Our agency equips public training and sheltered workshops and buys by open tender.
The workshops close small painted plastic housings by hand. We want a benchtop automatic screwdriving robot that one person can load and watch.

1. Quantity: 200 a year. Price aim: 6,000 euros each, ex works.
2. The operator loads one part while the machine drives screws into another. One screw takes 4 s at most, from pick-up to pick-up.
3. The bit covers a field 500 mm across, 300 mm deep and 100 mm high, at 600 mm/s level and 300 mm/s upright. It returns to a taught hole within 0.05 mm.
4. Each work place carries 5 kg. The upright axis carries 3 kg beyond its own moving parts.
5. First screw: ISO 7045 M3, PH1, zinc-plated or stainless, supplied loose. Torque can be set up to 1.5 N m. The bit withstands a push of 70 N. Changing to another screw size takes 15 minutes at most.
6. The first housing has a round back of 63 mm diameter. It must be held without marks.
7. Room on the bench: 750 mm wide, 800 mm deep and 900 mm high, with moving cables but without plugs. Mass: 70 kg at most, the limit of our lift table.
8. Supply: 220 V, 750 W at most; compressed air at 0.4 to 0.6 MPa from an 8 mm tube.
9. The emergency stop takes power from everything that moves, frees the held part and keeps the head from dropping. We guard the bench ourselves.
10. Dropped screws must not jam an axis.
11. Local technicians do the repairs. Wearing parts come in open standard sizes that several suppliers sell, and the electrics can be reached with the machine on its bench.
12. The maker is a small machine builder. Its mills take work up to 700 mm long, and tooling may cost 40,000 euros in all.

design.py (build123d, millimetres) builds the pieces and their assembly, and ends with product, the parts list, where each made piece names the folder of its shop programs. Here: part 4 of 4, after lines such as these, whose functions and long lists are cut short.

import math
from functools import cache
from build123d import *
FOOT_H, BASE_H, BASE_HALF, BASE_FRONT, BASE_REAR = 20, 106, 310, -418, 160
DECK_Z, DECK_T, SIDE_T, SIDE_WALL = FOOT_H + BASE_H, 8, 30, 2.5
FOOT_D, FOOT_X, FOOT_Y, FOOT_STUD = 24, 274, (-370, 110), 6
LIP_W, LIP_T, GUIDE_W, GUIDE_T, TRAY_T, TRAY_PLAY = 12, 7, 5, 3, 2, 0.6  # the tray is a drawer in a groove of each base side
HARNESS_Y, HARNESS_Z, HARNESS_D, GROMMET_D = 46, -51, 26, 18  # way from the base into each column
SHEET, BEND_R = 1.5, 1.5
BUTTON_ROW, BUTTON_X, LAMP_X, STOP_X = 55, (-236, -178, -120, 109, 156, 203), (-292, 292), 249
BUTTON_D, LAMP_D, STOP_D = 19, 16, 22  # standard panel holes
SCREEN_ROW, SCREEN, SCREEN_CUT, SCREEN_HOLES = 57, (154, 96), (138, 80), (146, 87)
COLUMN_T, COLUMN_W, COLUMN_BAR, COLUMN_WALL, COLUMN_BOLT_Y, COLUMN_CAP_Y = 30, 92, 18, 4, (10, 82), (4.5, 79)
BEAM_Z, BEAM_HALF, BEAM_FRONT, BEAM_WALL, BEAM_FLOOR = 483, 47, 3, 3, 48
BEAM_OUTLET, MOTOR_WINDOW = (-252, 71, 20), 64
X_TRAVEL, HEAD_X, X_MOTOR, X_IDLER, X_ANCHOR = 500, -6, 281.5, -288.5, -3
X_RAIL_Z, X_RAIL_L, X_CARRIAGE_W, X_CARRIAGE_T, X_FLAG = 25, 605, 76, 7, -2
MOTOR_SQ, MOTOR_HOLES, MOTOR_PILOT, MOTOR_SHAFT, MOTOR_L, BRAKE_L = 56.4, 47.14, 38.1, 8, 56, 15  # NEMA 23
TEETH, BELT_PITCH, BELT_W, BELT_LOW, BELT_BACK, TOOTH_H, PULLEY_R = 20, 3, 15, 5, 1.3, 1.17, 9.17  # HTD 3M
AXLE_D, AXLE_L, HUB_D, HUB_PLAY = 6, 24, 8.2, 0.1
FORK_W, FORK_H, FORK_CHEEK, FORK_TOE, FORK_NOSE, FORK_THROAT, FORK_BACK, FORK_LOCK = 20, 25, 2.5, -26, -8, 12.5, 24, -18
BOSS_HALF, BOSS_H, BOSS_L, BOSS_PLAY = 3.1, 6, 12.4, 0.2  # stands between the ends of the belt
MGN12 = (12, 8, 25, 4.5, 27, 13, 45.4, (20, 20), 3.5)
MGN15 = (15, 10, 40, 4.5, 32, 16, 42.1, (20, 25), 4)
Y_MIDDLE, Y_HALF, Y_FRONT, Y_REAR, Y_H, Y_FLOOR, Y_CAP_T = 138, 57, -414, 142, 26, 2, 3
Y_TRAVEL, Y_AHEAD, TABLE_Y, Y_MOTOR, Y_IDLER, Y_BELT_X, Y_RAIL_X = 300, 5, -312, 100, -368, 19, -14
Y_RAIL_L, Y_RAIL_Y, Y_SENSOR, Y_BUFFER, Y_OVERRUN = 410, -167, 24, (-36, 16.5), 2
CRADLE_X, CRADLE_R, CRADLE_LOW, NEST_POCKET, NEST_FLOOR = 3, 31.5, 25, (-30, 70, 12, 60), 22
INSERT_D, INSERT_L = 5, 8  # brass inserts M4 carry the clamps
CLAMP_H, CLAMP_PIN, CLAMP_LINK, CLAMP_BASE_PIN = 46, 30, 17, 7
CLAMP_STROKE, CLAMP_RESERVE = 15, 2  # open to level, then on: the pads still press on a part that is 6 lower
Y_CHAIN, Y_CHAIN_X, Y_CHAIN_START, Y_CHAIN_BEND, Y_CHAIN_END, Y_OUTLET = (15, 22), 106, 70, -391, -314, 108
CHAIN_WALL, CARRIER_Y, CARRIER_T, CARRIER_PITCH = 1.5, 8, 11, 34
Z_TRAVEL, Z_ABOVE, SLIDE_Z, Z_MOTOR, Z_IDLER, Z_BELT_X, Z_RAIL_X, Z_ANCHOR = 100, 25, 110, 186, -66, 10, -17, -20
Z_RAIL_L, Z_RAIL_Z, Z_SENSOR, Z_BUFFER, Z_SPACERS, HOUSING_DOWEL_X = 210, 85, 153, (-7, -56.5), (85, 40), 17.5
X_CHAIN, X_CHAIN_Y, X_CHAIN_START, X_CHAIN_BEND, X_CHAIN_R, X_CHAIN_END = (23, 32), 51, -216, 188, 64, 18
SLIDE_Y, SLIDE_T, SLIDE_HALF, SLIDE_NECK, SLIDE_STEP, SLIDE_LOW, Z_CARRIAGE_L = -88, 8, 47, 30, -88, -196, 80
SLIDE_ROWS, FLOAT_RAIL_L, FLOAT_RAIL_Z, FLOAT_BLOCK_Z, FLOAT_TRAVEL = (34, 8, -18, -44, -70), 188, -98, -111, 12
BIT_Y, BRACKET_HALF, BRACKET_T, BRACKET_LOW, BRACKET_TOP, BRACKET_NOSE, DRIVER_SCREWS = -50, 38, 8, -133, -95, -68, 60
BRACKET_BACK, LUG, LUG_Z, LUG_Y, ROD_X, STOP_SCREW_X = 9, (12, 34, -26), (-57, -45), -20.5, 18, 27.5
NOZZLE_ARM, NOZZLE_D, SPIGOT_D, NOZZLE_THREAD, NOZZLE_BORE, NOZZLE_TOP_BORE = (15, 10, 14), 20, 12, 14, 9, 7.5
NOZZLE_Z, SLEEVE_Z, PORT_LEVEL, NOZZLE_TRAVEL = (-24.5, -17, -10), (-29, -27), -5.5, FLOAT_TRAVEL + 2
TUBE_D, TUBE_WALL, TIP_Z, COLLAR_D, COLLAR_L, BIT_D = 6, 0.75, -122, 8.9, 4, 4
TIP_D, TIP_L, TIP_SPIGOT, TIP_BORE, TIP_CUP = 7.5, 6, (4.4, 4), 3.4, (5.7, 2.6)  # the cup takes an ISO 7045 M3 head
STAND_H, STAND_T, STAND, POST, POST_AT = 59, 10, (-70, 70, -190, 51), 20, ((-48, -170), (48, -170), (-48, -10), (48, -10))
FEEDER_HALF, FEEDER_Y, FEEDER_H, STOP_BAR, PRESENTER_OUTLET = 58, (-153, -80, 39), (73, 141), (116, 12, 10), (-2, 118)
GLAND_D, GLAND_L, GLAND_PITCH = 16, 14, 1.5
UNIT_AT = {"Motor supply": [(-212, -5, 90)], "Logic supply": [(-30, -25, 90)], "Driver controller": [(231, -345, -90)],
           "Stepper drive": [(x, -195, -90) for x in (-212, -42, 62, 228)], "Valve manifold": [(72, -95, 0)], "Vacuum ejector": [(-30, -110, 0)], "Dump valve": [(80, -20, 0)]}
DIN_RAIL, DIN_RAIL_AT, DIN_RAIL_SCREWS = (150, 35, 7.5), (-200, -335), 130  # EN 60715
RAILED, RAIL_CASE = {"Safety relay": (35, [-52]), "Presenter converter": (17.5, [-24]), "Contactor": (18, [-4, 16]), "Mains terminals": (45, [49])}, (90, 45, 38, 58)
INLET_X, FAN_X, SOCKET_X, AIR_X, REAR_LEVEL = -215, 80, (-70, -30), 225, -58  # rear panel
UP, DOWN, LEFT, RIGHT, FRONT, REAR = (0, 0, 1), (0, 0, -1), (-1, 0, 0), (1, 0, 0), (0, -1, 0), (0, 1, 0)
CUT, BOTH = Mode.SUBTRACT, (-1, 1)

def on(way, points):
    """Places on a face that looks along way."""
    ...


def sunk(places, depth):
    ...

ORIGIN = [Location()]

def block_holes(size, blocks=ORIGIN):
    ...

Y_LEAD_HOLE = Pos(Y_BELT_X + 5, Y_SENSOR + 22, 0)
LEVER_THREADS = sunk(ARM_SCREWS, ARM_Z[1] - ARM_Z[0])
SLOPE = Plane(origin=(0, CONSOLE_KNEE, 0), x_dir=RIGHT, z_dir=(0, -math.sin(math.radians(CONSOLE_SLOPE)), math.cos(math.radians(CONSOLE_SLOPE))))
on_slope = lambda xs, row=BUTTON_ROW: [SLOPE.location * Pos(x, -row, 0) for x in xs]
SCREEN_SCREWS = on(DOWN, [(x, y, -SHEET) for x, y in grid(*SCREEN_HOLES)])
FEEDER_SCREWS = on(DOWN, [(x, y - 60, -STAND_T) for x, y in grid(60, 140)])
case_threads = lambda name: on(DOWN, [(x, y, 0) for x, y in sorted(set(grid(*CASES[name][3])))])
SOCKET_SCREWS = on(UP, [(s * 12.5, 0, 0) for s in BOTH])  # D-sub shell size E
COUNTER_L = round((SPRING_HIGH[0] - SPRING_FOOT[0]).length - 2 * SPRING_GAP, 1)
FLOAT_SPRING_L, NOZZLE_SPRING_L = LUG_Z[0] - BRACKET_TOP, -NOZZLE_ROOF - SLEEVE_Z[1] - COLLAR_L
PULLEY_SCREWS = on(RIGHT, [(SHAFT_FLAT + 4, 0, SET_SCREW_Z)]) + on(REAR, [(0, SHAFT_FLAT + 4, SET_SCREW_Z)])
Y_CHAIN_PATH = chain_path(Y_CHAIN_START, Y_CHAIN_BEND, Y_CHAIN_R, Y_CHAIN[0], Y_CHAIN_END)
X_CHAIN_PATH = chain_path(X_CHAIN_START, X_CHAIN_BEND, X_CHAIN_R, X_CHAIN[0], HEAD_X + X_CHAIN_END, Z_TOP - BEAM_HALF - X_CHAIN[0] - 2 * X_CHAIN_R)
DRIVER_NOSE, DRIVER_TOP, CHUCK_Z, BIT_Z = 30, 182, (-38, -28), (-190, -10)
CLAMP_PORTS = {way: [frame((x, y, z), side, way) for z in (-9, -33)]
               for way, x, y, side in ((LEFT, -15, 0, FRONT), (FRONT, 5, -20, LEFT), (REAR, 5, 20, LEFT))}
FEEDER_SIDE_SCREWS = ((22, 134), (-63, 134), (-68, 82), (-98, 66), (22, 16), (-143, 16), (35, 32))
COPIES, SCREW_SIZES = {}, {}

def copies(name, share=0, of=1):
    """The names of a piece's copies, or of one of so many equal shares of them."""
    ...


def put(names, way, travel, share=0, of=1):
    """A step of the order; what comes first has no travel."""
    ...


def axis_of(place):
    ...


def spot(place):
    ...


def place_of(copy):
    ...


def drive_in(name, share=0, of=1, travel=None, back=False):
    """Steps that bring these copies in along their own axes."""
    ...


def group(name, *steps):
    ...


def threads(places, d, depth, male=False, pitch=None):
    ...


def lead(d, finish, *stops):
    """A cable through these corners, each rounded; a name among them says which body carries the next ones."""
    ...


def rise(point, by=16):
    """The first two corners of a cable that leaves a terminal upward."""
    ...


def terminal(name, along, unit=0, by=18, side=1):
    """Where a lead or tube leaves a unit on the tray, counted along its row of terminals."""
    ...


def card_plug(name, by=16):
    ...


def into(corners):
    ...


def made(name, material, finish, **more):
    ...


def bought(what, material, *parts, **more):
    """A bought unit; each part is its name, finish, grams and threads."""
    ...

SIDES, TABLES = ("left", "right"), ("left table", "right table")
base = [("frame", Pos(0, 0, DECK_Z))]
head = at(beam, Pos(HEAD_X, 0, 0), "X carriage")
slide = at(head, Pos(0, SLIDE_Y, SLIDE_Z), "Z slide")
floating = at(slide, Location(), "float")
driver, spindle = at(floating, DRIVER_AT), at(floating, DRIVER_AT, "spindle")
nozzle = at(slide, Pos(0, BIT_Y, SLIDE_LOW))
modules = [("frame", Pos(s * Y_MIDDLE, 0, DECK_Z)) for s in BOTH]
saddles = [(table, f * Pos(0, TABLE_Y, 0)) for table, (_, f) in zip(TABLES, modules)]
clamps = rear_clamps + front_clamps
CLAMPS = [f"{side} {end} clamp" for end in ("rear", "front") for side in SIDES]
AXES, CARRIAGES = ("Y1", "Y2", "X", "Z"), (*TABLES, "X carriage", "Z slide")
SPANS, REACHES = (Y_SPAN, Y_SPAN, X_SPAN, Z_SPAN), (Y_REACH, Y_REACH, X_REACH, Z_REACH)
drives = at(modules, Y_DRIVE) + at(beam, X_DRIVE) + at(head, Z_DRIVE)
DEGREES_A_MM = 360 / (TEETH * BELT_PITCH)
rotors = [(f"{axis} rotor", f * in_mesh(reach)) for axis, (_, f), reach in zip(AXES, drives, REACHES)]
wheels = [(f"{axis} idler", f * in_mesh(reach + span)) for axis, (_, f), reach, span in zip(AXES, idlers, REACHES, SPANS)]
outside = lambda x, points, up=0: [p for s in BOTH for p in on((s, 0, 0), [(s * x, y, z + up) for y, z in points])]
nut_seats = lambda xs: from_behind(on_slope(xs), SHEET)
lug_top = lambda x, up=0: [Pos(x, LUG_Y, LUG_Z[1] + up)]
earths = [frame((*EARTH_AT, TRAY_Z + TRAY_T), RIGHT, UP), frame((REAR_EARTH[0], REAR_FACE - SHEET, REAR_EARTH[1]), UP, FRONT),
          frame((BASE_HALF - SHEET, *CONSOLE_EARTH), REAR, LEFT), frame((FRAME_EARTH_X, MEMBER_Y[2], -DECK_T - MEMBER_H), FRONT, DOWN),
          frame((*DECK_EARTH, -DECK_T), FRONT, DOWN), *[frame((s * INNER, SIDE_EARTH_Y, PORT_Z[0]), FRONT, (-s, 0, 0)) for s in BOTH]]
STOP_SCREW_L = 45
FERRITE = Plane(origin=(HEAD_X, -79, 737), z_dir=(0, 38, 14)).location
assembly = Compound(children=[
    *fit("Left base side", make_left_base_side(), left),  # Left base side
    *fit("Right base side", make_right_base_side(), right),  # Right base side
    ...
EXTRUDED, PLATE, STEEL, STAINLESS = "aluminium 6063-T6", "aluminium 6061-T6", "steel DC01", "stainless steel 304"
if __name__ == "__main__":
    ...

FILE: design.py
    ANODISED, GREY, BLACK, ZINC, BRIGHT = "anodised aluminium", "#a4a8b0 paint", "black plastic", "zinc steel", "stainless steel"
    WIRE, EARTH, AIR = "black rubber", "green plastic", "black plastic"
    stud = lambda d, length, pitch=None: threads(ORIGIN, d, length, True, pitch)
    bore = lambda d, top, depth, pitch=None: threads([Pos(0, 0, top)], d, depth, pitch=pitch)
    pieces = {}
    for name in ("Left base side", "Right base side", "Left column", "Right column", "Beam", "Beam cover", "X carriage", "Y body", "Y cover",
                 "Y saddle", "Z housing", "Z cover", "Z carriage", "Stand post"):
        pieces |= made(name, EXTRUDED, ANODISED)
    for name in ("Cross member", "Deck", "Console block", "Beam end block", "Idler fork", "Tension block", "Y stop block", "Low belt anchor",
                 "Tall belt anchor", "Belt clamp plate", "Table", "Clamp mount", "Clamp arm", "Chain carrier", "Z bottom plate", "Z top plate",
                 "Slide plate", "Driver bracket", "Nozzle bracket", "Stand plate", "Stop bar"):
        pieces |= made(name, PLATE, ANODISED)
    for name in ("Console skirt", "Console panel", "Console floor", "Rear panel"):
        pieces |= made(name, STEEL, GREY)
    for name in ("Suction tube", "Nozzle tip"):
        pieces |= made(name, STAINLESS, BRIGHT)
    for name in ("Counter spring", "Float spring", "Nozzle spring"):
        pieces |= made(name, "spring steel", "nickel")
    for piece in (
        made("Tray", STEEL, ZINC), made("Home flag", STEEL, ZINC), made("Chain hanger", STEEL, "black paint"),
        made("Column cap", "aluminium 5052-H32", ANODISED), made("Y end cap", "aluminium 5052-H32", "black paint"),
        made("Nest", "PA6", "#f1e9b4 plastic"), made("Clamp pad", "rubber", "#8c2f24 rubber"), made("Motion card", "FR4", "green plastic"),
        made("Nozzle body", STAINLESS, BRIGHT, threads=threads([Pos(0, 0, NOZZLE_Z[1] - 2)], NOZZLE_THREAD, 5.5, True, 1)),
        made("Nozzle sleeve", "brass C360", "nickel", threads=bore(NOZZLE_THREAD, NOZZLE_Z[1], 8, 1)),
        made("Spring lug", PLATE, ANODISED, threads=threads(lug_top(STOP_SCREW_X), 4, 12)),
        made("Bit bush", "brass C360", "brass"), made("Tube collar", "brass C360", "brass"),
        {name: {"bought": f"{kind} M{m}x{length}", "finish": BRIGHT} for name, (kind, m, length) in SCREW_SIZES.items()},
        {"Nest dowel": {"bought": "ISO2338 6x14"}, "Idler axle": {"bought": f"ISO2338 {AXLE_D}x{AXLE_L}"}, "Column dowel": {"bought": "ISO2338 5x10"},
         "Beam dowel": {"bought": "ISO2338 4x10"}, "Housing dowel": {"bought": "ISO2338 4x10"}, "Panel nut": {"bought": "ISO4032 M3"},
         "Earth stud": {"bought": "STUD M4x10"}, "Earth nut": {"bought": "ISO4032 M4"}, "Module nut": {"bought": "CLINCH M4"}, "Tray nut": {"bought": "CLINCH M4"},
         "Card standoff": {"bought": "STANDOFF M3x12"}, "Float stop nut": {"bought": "ISO4032 M4"}, "Nest insert": {"bought": f"INSERT M4x{INSERT_L}"}},
        bought("T-slot nut M6 with spring ball, which stays where it is set", "steel", ("T-nut", ZINC, 8, bore(6, 2, 7))),
        bought("large washer ISO 7093, M5", "steel", ("Nest washer", ZINC, 1.5)),
        *[bought(f"hexagon spacer M4 x {length}, male and female", "steel", (f"{end} buffer spacer", ZINC, round(length / 3), stud(4, 8), bore(4, length, 10)))
          for end, length in zip(("Lower", "Upper"), Z_SPACERS)],
        bought("adjusting stop screw M4 x 45, fully threaded, hexagon socket", "steel", ("Float stop screw", BRIGHT, 3.5, stud(4, STOP_SCREW_L))),
        bought("shoulder screw 5 x 50, M4", "steel", ("Spring rod", BRIGHT, 10, stud(4, 7))),
        bought("spring post with eye M4 x 10", "steel", ("Upper spring post", BRIGHT, 2, stud(4, 6.5))),
        bought("spring post with eye M4 x 28", "steel", ("Lower spring post", BRIGHT, 4, stud(4, 6.5))),
        bought("stop buffer 10 x 12, polyurethane on a steel core, M4 stud", "rubber", ("End buffer", "black rubber", 4, stud(4, 8))),
        bought("rubber foot 24 x 20 with stud M6 x 6", "rubber", ("Foot", "black rubber", 14, stud(6, FOOT_STUD))),
        bought("snap grommet 18", "rubber", ("Deck grommet", "black rubber", 1)),
        bought("cable gland M16 x 1.5 with long thread, two-hole seal and lock nut", "brass",
               ("Cable gland", "nickel", 22, stud(GLAND_D, GLAND_L, GLAND_PITCH)), ("Gland nut", "nickel", 3, bore(GLAND_D, 3, 3, GLAND_PITCH))),
        bought("sleeve grommet 26 x 30", "rubber", ("Harness grommet", "black rubber", 4)),
        bought("snap grommet 20", "rubber", ("Beam grommet", "black rubber", 1)),
        bought("snap grommet 14", "rubber", ("Air grommet", "black rubber", 0.4)),
        bought("serrated lock washer DIN 6798 A, M4", "steel", ("Earth washer", ZINC, 0.15)),
        bought("crimp ring terminal M4 for 1.5 mm2", "brass", ("Earth lug", "nickel", 0.9)),
        bought(f"profile rail MGN12 x {X_RAIL_L} with two MGN12H blocks", "steel", ("X rail", BRIGHT, 392), ("X block", BRIGHT, 54, threads(block_holes(MGN12), 3, MGN12[8]))),
        bought(f"profile rail MGN12 x {Z_RAIL_L} with two MGN12H blocks", "steel", ("Z rail", BRIGHT, 136), ("Z block", BRIGHT, 54, threads(block_holes(MGN12), 3, MGN12[8]))),
        bought(f"profile rail MGN15 x {Y_RAIL_L} with two MGN15C blocks", "steel", ("Y rail", BRIGHT, 430), ("Y block", BRIGHT, 70, threads(block_holes(MGN15), 3, MGN15[8]))),
        bought("profile rail MGN15 x 188 with one MGN15C block", "steel", ("Float rail", BRIGHT, 198), ("Float block", BRIGHT, 70, threads(block_holes(MGN15), 3, MGN15[8]))),
        bought("closed-loop stepper motor NEMA 23, 1.2 N m, 4 A, with 1000-line encoder", "steel",
               ("Motor", "black paint", 480), ("Motor encoder", BLACK, 130), ("Motor rotor", BRIGHT, 190)),
        bought("closed-loop stepper motor NEMA 23, 1.2 N m, 4 A, with 1000-line encoder and power-off brake 1.3 N m, 24 V 8 W", "steel",
               ("Z motor", "black paint", 480), ("Z motor brake", BLACK, 330), ("Z motor rotor", BRIGHT, 190)),
        bought("timing pulley HTD 3M, 20 teeth, 15 wide, bore 8", "aluminium", ("Pulley", "aluminium", 10, threads(sunk(PULLEY_SCREWS, -1), 3, 4.5))),
        bought("toothed idler HTD 3M, 20 teeth, 15 wide, on two ball bearings with spacers, bore 6", "aluminium", ("Idler wheel", "aluminium", 11), ("Idler hub", BRIGHT, 5)),
        *[bought(f"toothed belt HTD 3M, 3 mm pitch, 15 wide, steel cord, open, {length:g} long", "rubber", (f"{axis} belt", "black rubber", round(0.036 * length)))
          for axis, span in zip("YXZ", SPANS[1:]) for length in [2 * span + (TEETH - 2) * BELT_PITCH]],
        bought("slot photo sensor 24 V NPN, home switch", "plastic", ("Home sensor", BLACK, 3)),
        bought("cable chain 18 x 25 with end links", "PA6", ("X chain", BLACK, 135), flexible=True),
        bought("cable chain 10 x 15 with end links", "PA6", ("Y chain", BLACK, 70), flexible=True),
        bought("screwdriver with brushless gear motor 30 V 55 W, clutch 0.05 to 1.5 N m, 1000 rpm, trip signal, quick chuck and hardened cross bit 4 x 180, PH1", "plastic",
               ("Screwdriver nose", BLACK, 120), ("Screwdriver shell", "#6c9be6 plastic", 380), ("Screwdriver lever", "#6c9be6 plastic", 4),
               ("Screwdriver plug", BLACK, 10), ("Screwdriver chuck", "nickel", 35), ("Bit", "blackened steel", 12)),
        bought("clip-on cable ferrite 7", "plastic", ("Ferrite", BLACK, 18)),
        bought("push-in elbow M5 for 6 tube", "brass", ("Vacuum fitting", "nickel", 6, stud(5, 4))),
        bought("push-in speed controller M5 for 4 tube", "brass", ("Speed controller", "nickel", 9, stud(5, 4))),
        bought("pneumatic cylinder with clamp lever, bore 25, stroke 17 with 2 in reserve, 0.5 MPa", "aluminium",
               ("Clamp cylinder", ANODISED, 175, threads([p for ports in CLAMP_PORTS.values() for p in ports], 5, 5.5)), ("Clamp rod", "nickel", 32),
               ("Clamp lever", "nickel", 45, threads(LEVER_THREADS, 4, 10)), ("Clamp link", "nickel", 14)),
        bought("diffuse photo sensor 8 x 20, range 30 mm, 24 V NPN", "plastic", ("Part sensor", BLACK, 3)),
        bought("slot photo sensor 24 V NPN, screw height", "plastic", ("Height sensor", BLACK, 3)),
        bought("push-in double Y block for 4 tube", "plastic", ("Air splitter", BLACK, 5)),
        bought("rotary screw presenter M1 to M5, 15 V 1 A, with screw-present output", "aluminium",
               ("Presenter housing", "aluminium", 2300, threads(sunk(FEEDER_SCREWS, STAND_T), 4, 10), threads(outside(FEEDER_HALF - 2, FEEDER_SIDE_SCREWS), 3, 6)),
               ("Presenter side", "black paint", 200), ("Presenter lid", "aluminium", 50), ("Presenter knob", "nickel", 6),
               ("Presenter display", "#2c3a55 plastic", 4), ("Presenter head", BRIGHT, 110), ("Presenter gate", "brass", 10)),
        bought("touchscreen 5 inch, 24 V 5 W, RS-232 and USB", "plastic",
               ("Touchscreen", "#5a6070 plastic", 300, threads(sunk(SCREEN_SCREWS, SHEET), 3, 4.5)), ("Touchscreen glass", "#23252d plastic", 25)),
        bought("metal push button 19 mm, 24 V, two contacts, with nut", "steel", ("Push button", BRIGHT, 22, stud(BUTTON_D, 14, 1)), ("Button nut", BRIGHT, 3, bore(BUTTON_D, 3, 3, 1))),
        bought("metal LED indicator 16 mm, 24 V 20 mA, with nut", "steel", ("Pass lamp", BRIGHT, 13, stud(LAMP_D, 14, 1)), ("Lamp nut", BRIGHT, 2.5, bore(LAMP_D, 3, 3, 1))),
        bought("emergency stop switch 22 mm, two closed contacts, with guard and nut", "plastic",
               ("Emergency stop", "#f0a020 plastic", 45, stud(STOP_D, 14, 1)), ("Emergency stop button", "#c81820 plastic", 12), ("Stop nut", BLACK, 1, bore(STOP_D, 4, 4, 1))),
        bought("cased power supply 220 V to 36 V 9.7 A, 350 W, with inrush limiter", "aluminium", ("Motor supply", "aluminium", 760, threads(case_threads("Motor supply"), 4, 4))),
        bought("cased power supply 220 V to 24 V 3.2 A, 75 W", "aluminium", ("Logic supply", "aluminium", 300, threads(case_threads("Logic supply"), 3, 4))),
        bought("screwdriver controller 220 V to 30 V, 3 A lasting and 8 A peak, with start input and trip output", "aluminium",
               ("Driver controller", "black paint", 450, threads(case_threads("Driver controller"), 4, 4))),
        bought("DIN rail 35 x 7.5, 150 long", "steel", ("DIN rail", ZINC, 52)),
        bought("safety relay 24 V, two channels, monitored reset, four contacts of 6 A, with rail clip", "plastic", ("Safety relay", "#e8c020 plastic", 190)),
        bought("contactor 250 V 25 A, two poles and a mirror contact, coil 24 V 2 W, with rail clip", "plastic", ("Contactor", "grey plastic", 130)),
        bought("DC converter 24 V to 15 V 1 A, with rail clip", "plastic", ("Presenter converter", "grey plastic", 70)),
        bought("shrouded terminal block 250 V 16 A for live, neutral and earth, with rail clip", "plastic", ("Mains terminals", "grey plastic", 110)),
        bought("manifold with three 5/2 solenoid valves 24 V 2.5 W", "aluminium", ("Valve manifold", "aluminium", 380)),
        bought("3/2 solenoid dump valve 24 V 2.5 W, normally closed, with silencer", "aluminium", ("Dump valve", "aluminium", 120)),
        bought("vacuum ejector with filter and vacuum switch 24 V", "plastic", ("Vacuum ejector", "grey plastic", 110)),
        bought("closed-loop stepper driver 24 to 50 V, 5 A peak, with brake output", "aluminium", ("Stepper drive", "black paint", 280)),
        bought("mains inlet IEC 60320 C14 with switch and 6.3 A fuse", "plastic", ("Mains inlet", BLACK, 45)),
        bought("air filter regulator with gauge and push-in ports, 0.05 to 0.7 MPa", "aluminium", ("Filter regulator", "aluminium", 110)),
        bought("D-sub socket, 9 poles, with M3 inserts", "steel", ("Pendant socket", "nickel", 7, threads(sunk(SOCKET_SCREWS, -1), 3, 4))),
        bought("USB A socket for a 9-pole D-sub cut-out, with M3 inserts", "steel", ("USB socket", "nickel", 7, threads(sunk(SOCKET_SCREWS, -1), 3, 4))),
        bought("fan 60 x 15, 24 V 2 W", "plastic", ("Fan", BLACK, 30)),
    ):
        pieces |= piece
    for name in ("Screwdriver nose", "Screwdriver chuck", "Bit", "Clamp rod", "Clamp lever", "Clamp link"):
        pieces[name]["material"] = "steel"

    bodies = {"frame": []}
    for name, spots in COPIES.items():
        for k, (body, _) in enumerate(spots):
            bodies.setdefault(body, []).append(f"{name}-{k + 1}")
    pairs = lambda a, b, how: [[one, copies(b)[k * len(COPIES[b]) // len(COPIES[a])], how] for k, one in enumerate(copies(a))]
    # Every screw on a moving body, a pulley or the tray is set with medium thread lock, which is no join of its own here
    joins = [["Console panel-1", "Console skirt-1", "weld"], ["Console floor-1", "Console skirt-1", "weld"],
             ["Tube collar-1", "Suction tube-1", "solder"], ["Nozzle tip-1", "Suction tube-1", "solder"],
             *pairs("Clamp pad", "Clamp arm", "glue"), *pairs("Nest dowel", "Table", "press"), *pairs("Nest insert", "Nest", "press"),
             *pairs("Idler axle", "Idler fork", "press"), *pairs("Beam dowel", "Beam", "press"), *pairs("Housing dowel", "X carriage", "press"),
             *[[dowel, f"{side} base side-1", "press"] for k, side in enumerate(("Left", "Right")) for dowel in copies("Column dowel", k, 2)],
             *[pair for name in RAILED for pair in pairs(name, "DIN rail", "clamp")],
             *pairs("Deck grommet", "Deck", "snap"), *pairs("Beam grommet", "Beam", "snap"), *pairs("Air grommet", "Rear panel", "snap"),
             *[[grommet, f"{side} base side-1", "snap"] for grommet, side in zip(copies("Harness grommet"), ("Left", "Right"))],
             *pairs("Module nut", "Tray", "press"), *pairs("Tray nut", "Tray", "press"), *pairs("Card standoff", "Tray", "press"),
             *[[copy, sheet, "press"] for copy, sheet in zip(copies("Earth stud"), ("Tray-1", "Rear panel-1", "Console skirt-1"))]]

    def joint(name, kind, on_body, moves, place, travel=None, **more):
        return {"name": name, "type": kind, "on": on_body, "moves": moves, "at": spot(place), "axis": axis_of(place), **({"range": travel} if travel else {}), **more}

    along = lambda carrier, way: on(way, [carrier[1].position])[0]
    clamp_pin = lambda f, x, z: f * on(REAR, [(x, 0, z)])[0]
    X_RANGE, Y_RANGE, Z_RANGE = [-X_TRAVEL / 2 - HEAD_X, X_TRAVEL / 2 - HEAD_X], [-Y_AHEAD, Y_TRAVEL - Y_AHEAD], [Z_ABOVE - Z_TRAVEL, Z_ABOVE]
    OVER_NEST = [s * Y_MIDDLE + CRADLE_X - HEAD_X for s in BOTH]

    joints = [*[joint(axis, "slide", "frame", saddle[0], along(saddle, REAR), Y_RANGE) for axis, saddle in zip(AXES, saddles)],
              joint("X", "slide", "frame", "X carriage", along(head[0], RIGHT), X_RANGE, after={"Z": Z_ABOVE}),
              joint("Z", "slide", "X carriage", "Z slide", slide[0][1], Z_RANGE, after={"X": OVER_NEST[0]}),
              joint("float", "slide", "Z slide", "float", floating[0][1] * Pos(0, 0, FLOAT_BLOCK_Z), [0, FLOAT_TRAVEL]),
              joint("spindle", "hinge", "float", "spindle", spindle[0][1]),
              joint("nozzle", "slide", "Z slide", "nozzle", nozzle[0][1], [0, NOZZLE_TRAVEL])]
    couples, loops, motors = [], [], []
    BELTS, ANCHORS = ["Y belt-1", "Y belt-2", "X belt-1", "Z belt-1"], copies("Low belt anchor") + copies("Tall belt anchor")
    MOTORS = [*zip(copies("Motor"), copies("Motor rotor"), copies("Motor encoder")), ("Z motor-1", "Z motor rotor-1", "Z motor brake-1")]
    for k, (axis, (carrier, f), (rotor, _), (wheel, idler)) in enumerate(zip(AXES, drives, rotors, wheels)):
        pulley = copies("Pulley")[k]
        joints += [joint(rotor, "hinge", carrier, rotor, f), joint(wheel, "hinge", carrier, wheel, idler)]
        couples += [{"follows": rotor, "drive": axis, "ratio": DEGREES_A_MM, "between": [pulley, ANCHORS[k]], "belt": BELTS[k]},
                    {"follows": wheel, "drive": rotor, "between": [copies("Idler wheel")[k], pulley], "belt": BELTS[k]}]
        # 1.2 N m at the pulley's pitch radius gives 125 N; two thirds of it are there at speed
        motors.append({"joint": axis, "by": list(MOTORS[k][:2]), "rated": 85, "peak": 125, **({"speed": 300, "brake": True} if axis == "Z" else {"speed": 600})})
    # 55 W give 0.5 N m at 1000 rpm, with 2.3 A; the clutch's 1.5 N m take 7 A for the moment in which the bit slows
    motors.append({"joint": "spindle", "by": ["Screwdriver nose-1", "Screwdriver chuck-1"], "rated": 0.5, "peak": 1.5, "speed": 6000})
    for k, (name, (table, f)) in enumerate(zip(CLAMPS, clamps)):
        joints += [joint(name, "slide", table, f"{name} rod", f, [-CLAMP_STROKE, CLAMP_RESERVE]),
                   joint(f"{name} lever", "hinge", f"{name} rod", f"{name} lever", clamp_pin(f, 0, CLAMP_PIN)),
                   joint(f"{name} link", "hinge", table, f"{name} link", clamp_pin(f, CLAMP_LINK, CLAMP_BASE_PIN))]
        top_pin = clamp_pin(f, CLAMP_LINK, CLAMP_PIN)
        loops.append({"between": [f"{name} lever", f"{name} link"], "at": spot(top_pin), "axis": axis_of(top_pin)})
        # Bore 25 at 0.4 and 0.5 MPa, a third of it at the pad. A table's two clamps share one valve, but are listed apart
        motors.append({"joint": name, "by": [copies("Clamp cylinder")[k], copies("Clamp rod")[k]], "rated": 196, "peak": 245, "speed": 100})
    stops = [{"joint": "float", "at": 0, "between": ["Spring rod-1", "Spring lug-1"]},
             {"joint": "float", "at": FLOAT_TRAVEL, "between": ["Driver bracket-1", "Float stop screw-1"]},
             {"joint": "nozzle", "at": 0, "between": ["Tube collar-1", "Nozzle sleeve-1"]},
             {"joint": "nozzle", "at": NOZZLE_TRAVEL, "between": ["Tube collar-1", "Nozzle body-1"]}]
    spring = lambda copy, length, low, high: {"copy": copy, "from": [low, spot(place_of(copy))], "to": [high, spot(place_of(copy) * Pos(0, 0, length))]}
    springs = [*[spring(copy, COUNTER_L, "Z slide", "X carriage") for copy in copies("Counter spring")],
               spring("Float spring-1", FLOAT_SPRING_L, "float", "Z slide"), spring("Nozzle spring-1", NOZZLE_SPRING_L, "nozzle", "Z slide")]

    def drive_steps(k):
        """The motor with its pulley; then belt, idler and anchor, which are made up as a loop on the bench; then the block that tensions it."""
        axis, f = AXES[k], drives[k][1]
        up, down, inward, out, back = (axis_of(f * on(way, [(0, 0, 0)])[0]) for way in (UP, DOWN, LEFT, REAR, FRONT))
        flag = [] if axis == "X" else [put("Home flag", back, 3, k, 4), *drive_in("Flag screw", k, 4)]
        between_ends = [[round(-(BOSS_H + 1.6) * v, 3) for v in out], [30 * v for v in up]]
        return [group(f"{axis} motor", {"put": list(MOTORS[k])}, put("Pulley", up, 16, k, 4), *drive_in("Pulley set screw", k, 4, 6)),
                put(f"@{axis} motor", down, 45), *drive_in("Motor screw", k, 4, 65),
                group(f"{axis} anchor", {"put": [ANCHORS[k]]}, *flag),
                group(f"{axis} loop", put("Idler fork", up, 0, k, 4), put("Idler wheel, Idler hub", inward, 40, k, 4), put("Idler axle", up, FORK_H + 1, k, 4),
                      {"put": [BELTS[k]], "in_place": "threaded"}, {"put": [f"@{axis} anchor"], "path": between_ends},
                      put("Belt clamp plate", out, 8, k, 4), *drive_in("Belt clamp screw", k, 4)),
                put(f"@{axis} loop", up, 50), *drive_in("Fork lock screw", k, 4),  # still slack, the belt is lifted over the pulley's flange
                put("Tension block", up, 50, k, 4), *drive_in("Tension block screw", k, 4), *drive_in("Tension bolt", k, 4)]

    def clamp_group(k):
        mount = [put("Clamp mount", (1 if k == 3 else -1, 0, 0), 60, k - 2, 2), *drive_in("Clamp screw", k, 4)] if k > 1 else []
        return group(CLAMPS[k], put("Clamp cylinder, Clamp rod, Clamp lever, Clamp link", UP, 0, k, 4), put("Clamp arm", DOWN, 10, k, 4),
                     *drive_in("Clamp arm screw", k, 4), put("Clamp pad", DOWN, 5, k, 4), *mount, *drive_in("Speed controller", k, 4, 6))

    def earth_steps(k):
        stack = [*drive_in("Earth washer", k, len(earths), 10), *drive_in("Earth lug", k, len(earths), 10)]
        return [*drive_in("Earth stud", k, 3, 11, back=True), *stack, *drive_in("Earth nut", k, 3, 10)] if k < 3 else stack + drive_in("Earth screw", k - 3, 4)

    OUT, IN = axis_of(SLOPE.location), axis_of(nut_seats([0])[0])
    order = [
        # base
        put("Left base side", UP, 0), put("Cross member", RIGHT, 30), put("Right base side", RIGHT, 30),
        *[put("T-nut", REAR, 170, k, 4) for k in range(4)], *drive_in("Member screw", travel=40), *drive_in("Harness grommet", travel=32), *drive_in("Column dowel", travel=6),
        put("Deck", UP, 20), *drive_in("Deck screw"), put("Deck grommet", UP, 14), put("Cable gland", UP, GLAND_L + 1), put("Gland nut", DOWN, 10),
        *[step for k in range(3, 7) for step in earth_steps(k)], *drive_in("Foot", travel=8),
        # Y modules; each rail, and then each pair of blocks, is pushed against its shoulder as it is screwed down
        put("Y body", UP, 20), *drive_in("Y body screw"), put("Y rail", UP, 20), *drive_in("Y rail screw"), put("Y block", FRONT, 110),
        *[step for k in range(4) for step in (group(f"stop {k + 1}", put("Y stop block", UP, 0, k, 4), *drive_in("End buffer", k, 10, 10)), put(f"@stop {k + 1}", UP, 25))],
        *drive_in("Y stop screw"), put("Home sensor", UP, 20, 0, 2), *drive_in("Y sensor screw"), *drive_steps(0), *drive_steps(1),
        put("Y saddle", UP, 30), *drive_in("Y block screw"), *drive_in("Y anchor screw"),
        put("Y cover", UP, 30), *drive_in("Y end cap", travel=5), *drive_in("Y cap screw"),
        # tables and fixtures
        put("Table", UP, 10), *drive_in("Table screw"), put("Nest dowel", UP, 15), put("Nest", UP, 15), put("Nest insert", UP, 10), put("Nest washer", UP, 40),
        *drive_in("Nest screw", travel=60),
        put("Part sensor", UP, 40), *drive_in("Part sensor screw", travel=40), *[clamp_group(k) for k in range(4)],
        *[put(f"@{name}", UP, 60) for name in CLAMPS], *drive_in("Clamp screw", 0, 2, 55), *drive_in("Clamp mount screw"),
        put("Chain carrier", UP, 20), *drive_in("Chain carrier screw", travel=20), put("Air splitter", UP, 10), *drive_in("Air splitter screw"),
        put("Y chain", LEFT, 30, 0, 2), put("Y chain", RIGHT, 30, 1, 2), *drive_in("Y chain screw", travel=20),
        # bridge
        group("left end block", put("Beam end block", UP, 0, 0, 2), put("Home sensor", RIGHT, 5, 2, 4), *drive_in("Sensor screw", 0, 2), *drive_in("End buffer", 2, 5, 10)),
        group("right end block", put("Beam end block", UP, 0, 1, 2), *drive_in("End buffer", 3, 5, 10)),
        group("beam", put("Beam", UP, 0), *drive_in("Beam dowel", travel=8), put("X rail", FRONT, 40), *drive_in("X rail screw"), *drive_steps(2), put("X block", LEFT, 360),
              put("X carriage", FRONT, 30), *drive_in("X block screw"), *drive_in("X anchor screw"), put("Home flag", FRONT, 25, 2, 4), *drive_in("Flag screw", 2, 4),
              put("Housing dowel", FRONT, 7), put("Beam grommet", UP, 9), put("@left end block", LEFT, 30), put("@right end block", RIGHT, 30)),
        # each column goes sideways onto its dowels, with the T-nuts still in view
        put("Left column", LEFT, 10), *drive_in("Column bolt", 0, 2, 40), put("@beam", RIGHT, 25),
        *drive_in("Short beam screw", 0, 2, 45), *drive_in("Long beam screw", 0, 2, 40),
        put("Right column", RIGHT, 10), *drive_in("Column bolt", 1, 2, 40), *drive_in("Short beam screw", 1, 2, 45), *drive_in("Long beam screw", 1, 2, 40),
        put("Column cap", UP, 5), *drive_in("Column cap screw"), put("Beam cover", FRONT, 20), *drive_in("Beam cover screw", travel=20),
        # Z unit
        put("Z housing", FRONT, 10), *drive_in("Z housing screw"), put("Z rail", FRONT, 30), *drive_in("Z rail screw"), put("Z block", UP, 170),
        put("Home sensor", FRONT, 45, 3, 4), *drive_in("Sensor screw", 1, 2), *drive_steps(3),
        put("Z carriage", FRONT, 50), *drive_in("Z block screw"), *drive_in("Z anchor screw"),
        group("lower stop", put("Z bottom plate", UP, 0), put("Lower buffer spacer", UP, 10), *drive_in("End buffer", 8, 10, 10)), put("@lower stop", DOWN, 100),
        group("upper stop", put("Z top plate", UP, 0), put("Upper buffer spacer", DOWN, 10), *drive_in("End buffer", 9, 10, 10)), put("@upper stop", UP, 55), *drive_in("Z end screw"),
        put("Z cover", FRONT, 20), *drive_in("Z cover screw", travel=20), *drive_in("Upper spring post", travel=8),
        group("hung chain", put("Chain hanger", UP, 0), put("X chain", DOWN, 20), *drive_in("X chain end screw", travel=25)),
        put("@hung chain", REAR, 120), *drive_in("Chain hanger screw"), *drive_in("X chain foot screw", travel=25),
        # slide with float, nozzle and driver
        group("suction tube", put("Suction tube", UP, 0), put("Tube collar", UP, COLLAR_L + 1), put("Nozzle sleeve", DOWN, 110), put("Nozzle tip", DOWN, TIP_L)),
        group("nozzle", put("Nozzle body", UP, 0), put("Nozzle spring", DOWN, 25), put("@suction tube", DOWN, 12), put("Bit bush", UP, 5)),
        group("slide", put("Slide plate", UP, 0), put("Float rail", FRONT, 10), *drive_in("Float rail screw"), put("Float block", DOWN, 110),
              put("Height sensor", FRONT, 10), *drive_in("Height sensor screw"), put("Driver bracket", FRONT, 10), *drive_in("Driver bracket screw"), *drive_in("Height pin"),
              put("Spring lug", FRONT, 10), *drive_in("Spring lug screw"),
              put("Float spring", FRONT, 15), put("Spring rod", UP, 60), put("Float stop nut", UP, 5), *drive_in("Float stop screw", travel=STOP_SCREW_L),
              *drive_in("Lower spring post", travel=8), put("Nozzle bracket", DOWN, 10), *drive_in("Nozzle bracket screw", travel=22), put("@nozzle", DOWN, 15),
              *drive_in("Nozzle set screw", travel=12), *drive_in("Vacuum fitting", travel=6),
              put("Screwdriver nose, Screwdriver shell, Screwdriver lever, Screwdriver plug, Screwdriver chuck, Bit", UP, 200), *drive_in("Screwdriver screw")),
        put("@slide", FRONT, 50), *drive_in("Slide plate screw", travel=16), put("Counter spring", LEFT, 20, 0, 2), put("Counter spring", RIGHT, 20, 1, 2), put("Ferrite", UP, 20),
        # presenter; it comes with its side screws in
        group("presenter", put("Presenter housing, Presenter side, Presenter lid, Presenter knob, Presenter display, Presenter head, Presenter gate", UP, 0),
              *drive_in("Presenter side screw")),
        group("stand", put("Stand plate", UP, 0), put("Stand post", DOWN, 10), *drive_in("Post top screw", travel=25), put("Stop bar", UP, 10),
              *drive_in("Stop bar screw", travel=20), put("@presenter", UP, 15), *drive_in("Presenter screw")),
        put("@stand", REAR, 360), *drive_in("Post foot screw"),
        # console and electrics
        put("Console block", FRONT, 10), *drive_in("Console block screw", travel=30),
        group("console", put("Console skirt", UP, 0), put("Console floor", DOWN, 5), put("Console panel", UP, 10), put("Touchscreen, Touchscreen glass", OUT, 30), *drive_in("Screen screw"),
              put("Push button", OUT, 32), put("Pass lamp", OUT, 26), put("Emergency stop, Emergency stop button", OUT, 45),
              put("Button nut", IN, 30), put("Lamp nut", IN, 25), put("Stop nut", IN, 42), *earth_steps(2)),
        put("@console", FRONT, 40), *drive_in("Console screw"),
        group("rear", put("Rear panel", UP, 0), put("Mains inlet, Filter regulator, Air grommet", REAR, 30), put("Pendant socket, USB socket", FRONT, 10),
              *drive_in("Inlet screw"), *drive_in("Socket screw"), put("Fan", FRONT, 10), *drive_in("Fan screw"), put("Panel nut", FRONT, 6), *earth_steps(1)),
        # the drawer is wired lying on the bench behind the machine, and is drawn out again for service when the rear panel's side screws are out
        group("drawer", put("Tray", UP, 0), put("Module nut", DOWN, 3), put("Tray nut", FRONT, 3), put("Card standoff", DOWN, 13), *earth_steps(0),
              put("DIN rail", UP, 10), *drive_in("DIN rail screw"), *[put(name, REAR, DIN_RAIL[0]) for name in RAILED],
              put(", ".join(UNIT_AT), UP, 10), *[step for name in ("Case", "Small case", "Drive", "Valve") for step in drive_in(f"{name} screw")],
              put("Motion card", UP, 10), *drive_in("Card screw"), put("@rear", REAR, 35), *drive_in("Tray screw")),
        put("@drawer", REAR, 600), *drive_in("Rear panel screw")]

    UNDER_DECK, UNDER_MEMBER, ON_TRAY = DECK_Z - 18, DECK_Z - 31, FOOT_H + LIP_T + TRAY_T
    forward = lambda x: [(x, -80, UNDER_DECK), (x, -112, UNDER_MEMBER), (x, -175, UNDER_MEMBER)]
    from_console = lambda x, back: [(x, -428, UNDER_MEMBER), (x, -112, UNDER_MEMBER), (x, -50, UNDER_DECK), (back, -50, UNDER_DECK), *forward(back)[1:]]
    round_the_back = lambda out, back, y: [(out, -175, UNDER_MEMBER), (out, 112, UNDER_MEMBER), (back, 112, UNDER_DECK), (back, y, UNDER_DECK)]

    def on_tray(d, start, end, *corners):
        """A lead between two units; it lies on the tray, so that it passes under the Y motors."""
        return lead(d, WIRE, *start, (*corners[0], start[1].Z), *[(x, y, ON_TRAY + d) for x, y in corners], (*corners[-1], end[1].Z), *into(end))

    def head_harness(k, d, finish, start, *end):
        """Through the left base side, up the column, along the beam and through the X chain."""
        turn = math.radians(72 * k)
        u, v, (across, up) = math.cos(turn) * (k < 5), math.sin(turn) * (k < 5), ((-9, 0), (9.5, 3), (-2, 0), (4, 0), (9.5, -3), (1, 4.6))[k]
        dy, dz = ((-4, -6), (-6, 3), (4.5, -6), (7, 1), (-1.5, 6), (4, 7))[k]
        y, z, level, column = HARNESS_Y + dy, DECK_Z + HARNESS_Z + dz, BEAM_Z - 36 + 10 * k, -BASE_HALF - COLUMN_T / 2
        x, bed = BEAM_OUTLET[0] + 5 * u, BEAM_Z + BEAM_HALF
        chain = [(p.X, X_CHAIN_Y + across, bed + p.Y + up) for p in X_CHAIN_PATH]
        bend = next(n for n, p in enumerate(X_CHAIN_PATH) if p.X >= X_CHAIN_BEND)
        return lead(d, finish, *start, (-228, y, UNDER_DECK), (-258, y, z), (column, y, z), (column, 26 + 9 * k, 160), (column, 26 + 9 * k, level - 80), (column, 64.5, level - 35),
                    (column, 64.5, level), (x, BEAM_OUTLET[1] + 5 * v, level), (x, BEAM_OUTLET[1] + 5 * v, bed + 20 + k),
                    (X_CHAIN_START - 10, X_CHAIN_Y + across, bed + 15 + up), chain[1], *chain[bend - 1:-7], "X carriage", chain[-2], *end)

    def table_harness(s, d, finish, across, start, *end):
        """Up through the deck and through a Y chain; a tube ends at the splitter on the carrier."""
        x = s * (Y_MIDDLE + Y_CHAIN_X) + across
        chain = [(x, p.X, DECK_Z + p.Y) for p in Y_CHAIN_PATH]
        bend = next(n for n, p in enumerate(Y_CHAIN_PATH) if p.X <= Y_CHAIN_BEND)
        return lead(d, finish, *start, (x - s * 30, 58, UNDER_DECK), (x, Y_OUTLET, 98), (x, Y_OUTLET, DECK_Z + 32 + across), (x, Y_CHAIN_START + 12, DECK_Z + 24 + across),
                    chain[1], *chain[bend - 1:bend + 6], TABLES[s > 0], *chain[-3:], *(end or [(x, TABLE_Y + CARRIER_Y + CARRIER_PITCH / 2 - 6.5, chain[-1][2])]))

    def right_column(d, y, start, *end):
        column, z = BASE_HALF + COLUMN_T / 2, DECK_Z + HARNESS_Z
        return lead(d, WIRE, *start, (245, y - 18, z), (column, y - 18, z), (column, y, 160), *end)

    TAILS = {x: back for xs, back in ((BUTTON_X, 30), (LAMP_X, 24), ((STOP_X,), 42)) for x in xs}
    behind = lambda x, back, row=BUTTON_ROW: (base[0][1] * on_slope([x], row)[0] * Pos(0, 0, -back)).position
    tail = lambda x, by=12: [behind(x, TAILS[x]), behind(x, TAILS[x] + by)]
    screen_tail = lambda x: [behind(x, back, SCREEN_ROW) for back in (26, 40)]

    def clamp_tube(k, *via):
        port = place_of(copies("Speed controller")[k]) * Pos(11, 0, 9.5)
        side = k // 2 % 2
        splitter = splitters[side][1].position + Vector(7.5 * BOTH[k % 2], 4 * BOTH[k < 4], 12)
        return lead(4, AIR, TABLES[side], port.position, (port * Pos(13, 0, 0)).position, *[(x, y, z - 7 * (k % 2)) for x, y, z in via], *into(rise(splitter, 24 - 7 * (k % 2))))

    drive = lambda axis, along, by=22: terminal("Stepper drive", along, ("Y1", "Z", "Y2", "X").index(axis), by)
    mains, relay = (lambda along, side=1: terminal("Mains terminals", along, side=side)), (lambda along, side=1: terminal("Safety relay", along, side=side))
    contactor = lambda k, along, side, by=18: terminal("Contactor", along, k, by, side)
    bight = lambda corners, to: [*corners, (corners[1].X, -205, corners[1].Z), (to, -205, UNDER_MEMBER)]
    earth_lug = lambda k: [(place_of(copies("Earth lug")[k]) * Pos(x, 0, z)).position for x, z in ((14, 1.9), (24, 4))]
    z_motor = HEAD_X + Z_BELT_X, BEAM_Z + Z_MOTOR - MOTOR_SQ / 2
    vacuum_port = place_of("Vacuum fitting-1") * Pos(11, 0, 7.5)
    # Rails: 220 V 750 W from the fused inlet to the terminals; from there to the logic supply, and through two contactors in series to the other two supplies.
    #   Earth: from the inlet to its own stud on the tray; from the terminals to the rear panel, the console, a cross member, the deck and both base sides, each on bare metal.
    #   36 V 9.7 A, motor supply > a lead to each of four stepper drives (5 A peak) > Y1, Y2, X and Z motors; each encoder goes back to its drive. No contact switches this rail.
    #   30 V, 3 A lasting and 8 A peak, driver controller > screwdriver, with its trip signal in the same cable.
    #   24 V 3.2 A, logic supply > motion card (5 V and 3.3 V on board) and safety relay > the 15 V 1 A converter of the presenter.
    # Stop: the emergency stop's two closed contacts hold the safety relay. Its four contacts feed
    #   1 and 2, the contactors' coils: the mains goes from the motor supply and the driver controller;
    #   3, the 24 V of the presenter's converter and, by way of the card, of the three valves and the fan; the card reads it and drops the drives' enable at once;
    #   4, the dump valve, which vents clamps and ejector, and the Z drive's brake output (0.35 A), so that the brake closes.
    #   It comes back only on a reset button's second contact, in series with both contactors' mirror contacts.
    # Motion card outputs: step, direction and enable to each drive, three valves, driver start, two pass lamps; screen and pendant take 24 V from it, and the fan takes the valves' switched 24 V.
    # Motion card inputs: four home sensors, height sensor, two part sensors, vacuum switch, screw present, driver done, six buttons, drive alarms, relay state.
    # Air: filter regulator > dump valve > manifold > clamps and ejector > nozzle.
    # Each lead between the drawer and the frame is tied under the deck so far back that the drawer can lie on the bench behind the machine.
    cables = [
        lead(6, WIRE, (INLET_X, 135, 76), (INLET_X, 100, 72), (-256, 70, 64), (-256, -225, 64), *into(mains(16, -1))),
        lead(2.5, EARTH, *earth_lug(0), (INLET_X - 7, 112, 54), (INLET_X - 7, 135, 54)),
        lead(2.5, EARTH, *earth_lug(1), (-264, 110, 63), (-264, -240, 63), (-256, -280, 88), *into(mains(6, -1))),
        *[lead(2.5, EARTH, *earth_lug(k), *via, *into(mains(5 * k - 22))) for k, via in (
            (2, [(262, -430, 42), *from_console(172, -172)]), (3, [(-236, 70, UNDER_DECK), *forward(-168)]), (4, forward(-164)),
            (5, [(-240, -50, UNDER_DECK), *forward(-160)]), (6, [(240, -40, UNDER_DECK), (-156, -40, UNDER_DECK), *forward(-156)]))],
        on_tray(5, mains(18), terminal("Logic supply", 35, by=26), (-149, -262), (-87, -80)),
        lead(5, WIRE, *mains(-19), *into(contactor(0, 0, 1, 24))), lead(5, WIRE, *contactor(0, 4, -1), *into(contactor(1, 4, -1))),
        lead(5, WIRE, *contactor(1, 4, 1), (-158, -250, 92), (-235, -140, 80), *into(terminal("Motor supply", 35, by=26))),
        on_tray(5, contactor(1, -3, 1), terminal("Driver controller", -25), (-149, -322), (-100, -268), (140, -268), (184, -275)),
        lead(4, WIRE, *terminal("Motor supply", -12, by=26), *into(drive("Y1", -45))),
        *[on_tray(4, terminal("Motor supply", along, by=26), drive(axis, -45), (-149, y), (drive(axis, 0)[0].X, y))
          for axis, along, y in (("Z", -24, -132), ("Y2", -36, -128), ("X", -48, -124))],
        lead(4, WIRE, *terminal("Logic supply", 22, by=36), (-66, -280, 80), *into(card_plug("supply"))),
        on_tray(3, terminal("Logic supply", 10, by=30), relay(12), (-87, -86), (-149, -375)),
        lead(3, WIRE, *terminal("Safety relay", 16, by=10, side=-1), *into(terminal("Presenter converter", 6, by=10, side=-1))),
        *[lead(3, WIRE, *relay(12 - 8 * k, -1), *into(contactor(k, -5, -1, 22))) for k in (0, 1)],
        on_tray(3, relay(5), card_plug("stop", 30), (-149, -382), (-87, -382)),
        on_tray(3, relay(-1), drive("Z", -8), (-149, -388), (-87, -187)),
        on_tray(3, relay(-7), terminal("Dump valve", -14, by=12), (-149, -394), (-100, 42), (26, 42), (36, -20)),
        on_tray(4, terminal("Driver controller", -5), card_plug("driver", 24), (184, -296), (124, -390)),
        on_tray(4, card_plug("Y1 drive"), drive("Y1", -25), (-87, -280), (-149, -170)), on_tray(4, card_plug("X drive", 24), drive("X", -25), (124, -280), (184, -170)),
        *[lead(4, WIRE, *card_plug(f"{axis} drive", 26), *into(drive(axis, -25))) for axis in ("Z", "Y2")],
        *[lead(d, WIRE, *drive(axis, along, 40), *round_the_back(x - 82 - d, x - 38, 10), (x, 10, UNDER_MEMBER), (x, 24, z), (x, Y_MOTOR - side, z))
          for s, axis in zip(BOTH, AXES) for x in [s * Y_MIDDLE + Y_BELT_X] for d, z, side, along in ((5, 68, MOTOR_SQ / 2, 45), (4, 54, 17, 30))],
        *[lead(3, WIRE, hole + Vector(0, -19, 11), hole + Vector(0, 0, 11), hole - Vector(0, 0, 18), (x, 20, UNDER_DECK), *forward(x), *into(card_plug(f"{axis} home")))
          for x, axis, (_, f) in zip((-76, 118), AXES, modules) for hole in [(f * Y_LEAD_HOLE).position]],
        right_column(5, 68, [*drive("X", 45, 40), *round_the_back(205, 245, 80)], (BASE_HALF + COLUMN_T / 2, 68, BEAM_Z - 8), (X_MOTOR + MOTOR_SQ / 2, 68, BEAM_Z - 8)),
        right_column(4, 60, [*drive("X", 30, 40), *round_the_back(211, 239, 74)],
                     (BASE_HALF + COLUMN_T / 2, 64, BEAM_Z - 24), (X_MOTOR + 23, 64, BEAM_Z - 24), (X_MOTOR + 22, 105, BEAM_Z - 22)),
        lead(3, WIRE, *card_plug("X home"), *into(forward(14)), (14, 14, UNDER_DECK), (-228, 40, UNDER_DECK), (-258, HARNESS_Y, 75), (-332, HARNESS_Y, 75), (-332, 21, 160),
             (-332, 25, BEAM_Z + 14), (-303, 25, BEAM_Z + 14), (-303, 17, BEAM_Z + 10)),
        head_harness(0, 7, WIRE, [*terminal("Driver controller", 20, by=30), *into(forward(222)), (222, 28, UNDER_DECK)], (-18, 42, 709.5), (HEAD_X, 112, 694),
                     (HEAD_X, 118, 735), (HEAD_X, 88, 762), (HEAD_X, 43, 769), (HEAD_X, -2, 762), *[(FERRITE * Pos(0, 0, z)).position for z in (15, -17)],
                     "float", (HEAD_X, -122, 716), (HEAD_X, -138, 695), (driver[0][1] * Pos(0, 0, DRIVER_TOP + 32)).position),
        head_harness(1, 4, WIRE, [*drive("Z", 30, 40), *round_the_back(-20, -62, 52)], (0, 60.5, 712.5), (12, 92, 695), (16, 90, 630), (z_motor[0] + 8, 68, 622), (z_motor[0] + 8, 68, z_motor[1] + 11)),
        head_harness(2, 6, "clear", [*bight(terminal("Vacuum ejector", -30, by=22), -28), *round_the_back(-28, -70, 56)], (-10, 49, 709.5), (0, 100, 714), (56, 84, 672), (58, 10, 668), (52, -50, 706),
                     "Z slide", (44, -98, 670), (44, -98, 420), (36, -100, vacuum_port.position.Z), (vacuum_port * Pos(20, 0, 0)).position, vacuum_port.position),
        head_harness(3, 5, WIRE, [*drive("Z", 45, 40), *round_the_back(-14, -56, 48)], (-4, 55, 709.5), (3, 94, 692), (2, 88, 615), (z_motor[0] - 4, 39, 608), (z_motor[0] - 4, 39, z_motor[1])),
        head_harness(4, 4, WIRE, [*card_plug("head"), *into(forward(20)), (20, 20, UNDER_DECK)], (0, 60.5, 706.5), (14, 86, 686), (28, 76, 612), (HEAD_X + Z_BELT_X, 10, BEAM_Z + Z_SENSOR - 22),
                     (HEAD_X + Z_BELT_X, -22, BEAM_Z + Z_SENSOR - 22), (HEAD_X + Z_BELT_X, -19, BEAM_Z + Z_SENSOR - 13)),
        head_harness(5, 3, WIRE, [*drive("Z", 15, 40), *round_the_back(-9, -51, 44)], (-4, 52, 714), (6, 90, 700), (9, 86, 624), (z_motor[0], 52, 616), (z_motor[0], 52, z_motor[1] + 0.5)),
        lead(3, WIRE, "X carriage", (28, 76, 612), (46, 20, 640), (46, -45, 692), "Z slide", (36, -104, 660), (HEAD_X + 38, -95, 580), (HEAD_X + 38, -93, 530),
             *[(place_of("Height sensor-1") * Pos(x, 0, 2)).position for x in (22, 13)]),
        *[table_harness(s, 4, AIR, 4.2 * way, [*bight(terminal("Valve manifold", s * (19 + 5 * way), by=11), 52 + 24 * s + 3 * way), *round_the_back(52 + 24 * s + 3 * way, 52 + 66 * s, 62)])
          for s in BOTH for way in BOTH],
        *[table_harness(s, 3, WIRE, 0, [*card_plug(f"{side} part"), *into(forward(108 + 3 * s)), (108 + 3 * s, 54, UNDER_DECK)], (s * (Y_MIDDLE + Y_CHAIN_X), -300, 186),
                        (s * 234, -303, 204), (s * 229, -335, 198), (s * 229, -408, 168), (s * 198, -422, 168), nose - Vector(0, 16, 0), nose)
          for s, side, sensor in zip(BOTH, SIDES, copies("Part sensor")) for nose in [(place_of(sensor) * Pos(0, -10, 4)).position]],
        *[clamp_tube(k, (-236, -236, 222)) for k in (0, 1)], *[clamp_tube(k, (62, -205, 212), (90, -166, 190), (200, -166, 180), (232, -225, 178), (240, -258, 200)) for k in (2, 3)],
        *[clamp_tube(k, (BOTH[k > 5] * 229, -398, 218), (BOTH[k > 5] * 246, -350, 214)) for k in range(4, 8)],
        *[lead(3, WIRE, *start, (x, -20, UNDER_DECK), (x, 70, 92), (x, PRESENTER_OUTLET[1], 92), (x, PRESENTER_OUTLET[1], 156), (x, 66, 184), (x, 66, 235), (x, FEEDER_Y[2], 235))
          for x, start in ((-4, [*terminal("Presenter converter", -4), *into(forward(-152))]), (0, [*card_plug("presenter"), *into(forward(114))]))],
        lead(4, WIRE, *card_plug("valves", 30), (50, -170, 92), *into(terminal("Valve manifold", 7, by=11))),
        lead(3, WIRE, *card_plug("vacuum", 30), (10, -170, 84), *into(terminal("Vacuum ejector", 32))),
        lead(3, WIRE, *card_plug("fan"), (-90, -339, 64), (-94, -339, 33), (-94, 100, 33), (FAN_X - 42, 125, 36), (FAN_X - 42, 154, 52), (FAN_X - 30, 154, 52)),
        lead(4, WIRE, *card_plug("pendant"), (-90, -400, 64), (-99, -400, 33), (-99, 60, 33), (SOCKET_X[0], 100, 34), (SOCKET_X[0], 120, 68), (SOCKET_X[0], 150.5, 68)),
        lead(4, WIRE, *screen_tail(30), *from_console(146, 104), *into(card_plug("screen"))),
        lead(4, WIRE, *screen_tail(-30), *from_console(-108, -60), (-88, -275, 90), (-90, -275, 34), (-90, 60, 34), (SOCKET_X[1], 100, 34), (SOCKET_X[1], 120, 68), (SOCKET_X[1], 150.5, 68)),
        *[lead(3, WIRE, *tail(a), *into(tail(b))) for xs in (BUTTON_X[:3], BUTTON_X[3:]) for a, b in zip(xs, xs[1:])],
        *[lead(3, WIRE, *tail(lamp, 9), behind(0.9 * lamp, 52), *into(tail(button, 22))) for lamp, button in zip(LAMP_X, (BUTTON_X[0], BUTTON_X[-1]))],
        *[lead(5, WIRE, *tail(x), *from_console(lane, back), *into(card_plug(f"{side} console")))
          for side, x, lane, back in (("left", BUTTON_X[2], -124, -68), ("right", BUTTON_X[3], 154, 122))],
        *[lead(3, WIRE, *tail(a, 26), *into(tail(b, by))) for a, b, by in ((BUTTON_X[2], BUTTON_X[5], 26), (BUTTON_X[5], STOP_X, 14))],  # the reset loop
        lead(5, WIRE, *tail(STOP_X), *from_console(164, -148), *into(relay(-13))),
        lead(6, AIR, (AIR_X - 13, 177.5, 78), (AIR_X - 38, 184, 78), (AIR_X - 38, 137.5, 78), (100, 137.5, 88), *into(terminal("Dump valve", 14))),
        lead(6, AIR, *terminal("Dump valve", 0), *into(terminal("Valve manifold", 0, by=14))),
        lead(6, AIR, *terminal("Valve manifold", -7, by=14), *into(terminal("Vacuum ejector", 15, by=28)))]

    UNDER_BIT = SLIDE_Y + BIT_Y - TABLE_Y
    ON_WORK = round(place_of("Clamp pad-3").position.Z - place_of("Nozzle tip-1").position.Z)  # the tip is level with the front clamps' pads
    SEATED = {"Z": ON_WORK - 5, "nozzle": 5, "float": 2.8}
    CLEAR_OF_WORK = {"Z": Z_ABOVE, "nozzle": 0, "float": 0}
    product = {
        "name": "Desktop automatic screwdriving robot", "yearly": 200, "pieces": pieces, "bodies": bodies, "joins": joins, "joints": joints,
        "stops": stops, "loops": loops, "couples": couples, "springs": springs, "drives": motors, "cables": cables, "order": order,
        "slings": [["X chain-1", "frame", "X carriage"], *[[chain, "frame", table] for chain, table in zip(copies("Y chain"), TABLES)]],
        "tools": [{"on": "Nozzle tip-1", "at": spot(place_of("Nozzle tip-1")), "payload_kg": 3},
                  *[{"on": table, "at": spot(place_of(table)), "payload_kg": 5} for table in copies("Table")]],
        "carries": [{"on": [nest], "newtons": 50} for nest in copies("Nest")],
        "show": [{"move": {"Z": -3.5, "spindle": 360}, "seconds": 0.3}, {"move": {"Z": Z_ABOVE}, "seconds": 0.3},
                 {"move": {"X": OVER_NEST[0], "Y1": UNDER_BIT + 20}, "seconds": 0.6}, {"move": {"Z": ON_WORK + 6, "spindle": 1080}, "seconds": 0.4},
                 {"move": {**SEATED, "spindle": 2880}, "seconds": 0.4}, {"move": CLEAR_OF_WORK, "seconds": 0.4},
                 {"move": {"X": 0, "Y1": 0, "Y2": UNDER_BIT + 20}, "seconds": 0.6},
                 {"move": {"Z": -3.5, "spindle": 3240, CLAMPS[0]: -CLAMP_STROKE, CLAMPS[2]: -CLAMP_STROKE}, "seconds": 0.4}, {"move": {"Z": Z_ABOVE}, "seconds": 0.3},
                 {"move": {"X": OVER_NEST[1]}, "seconds": 0.5}, {"move": {"Z": ON_WORK + 6, "spindle": 3960}, "seconds": 0.4},
                 {"move": {**SEATED, "spindle": 5760}, "seconds": 0.4}, {"move": CLEAR_OF_WORK, "seconds": 0.4},
                 {"move": {"X": 0, "Y2": 0, CLAMPS[0]: 0, CLAMPS[2]: 0}, "seconds": 0.6}],
        "spec": {"grams": 56000, "volts": 220, "watts": 750, "size": [2 * (BASE_HALF + COLUMN_T), None, None],
                 "flows": [{"of": "air", "bar": 0.6, "in": spot(place_of("Nozzle tip-1") * Pos(0, 0, 1)), "out": spot(vacuum_port * Pos(-1, 0, 0)), "bore": 0.2}],
                 "loads": [{"joint": "spindle", "newton_metres": 1.5}, {"on": "Bit-1", "newtons": 70, "way": list(UP)}]}}
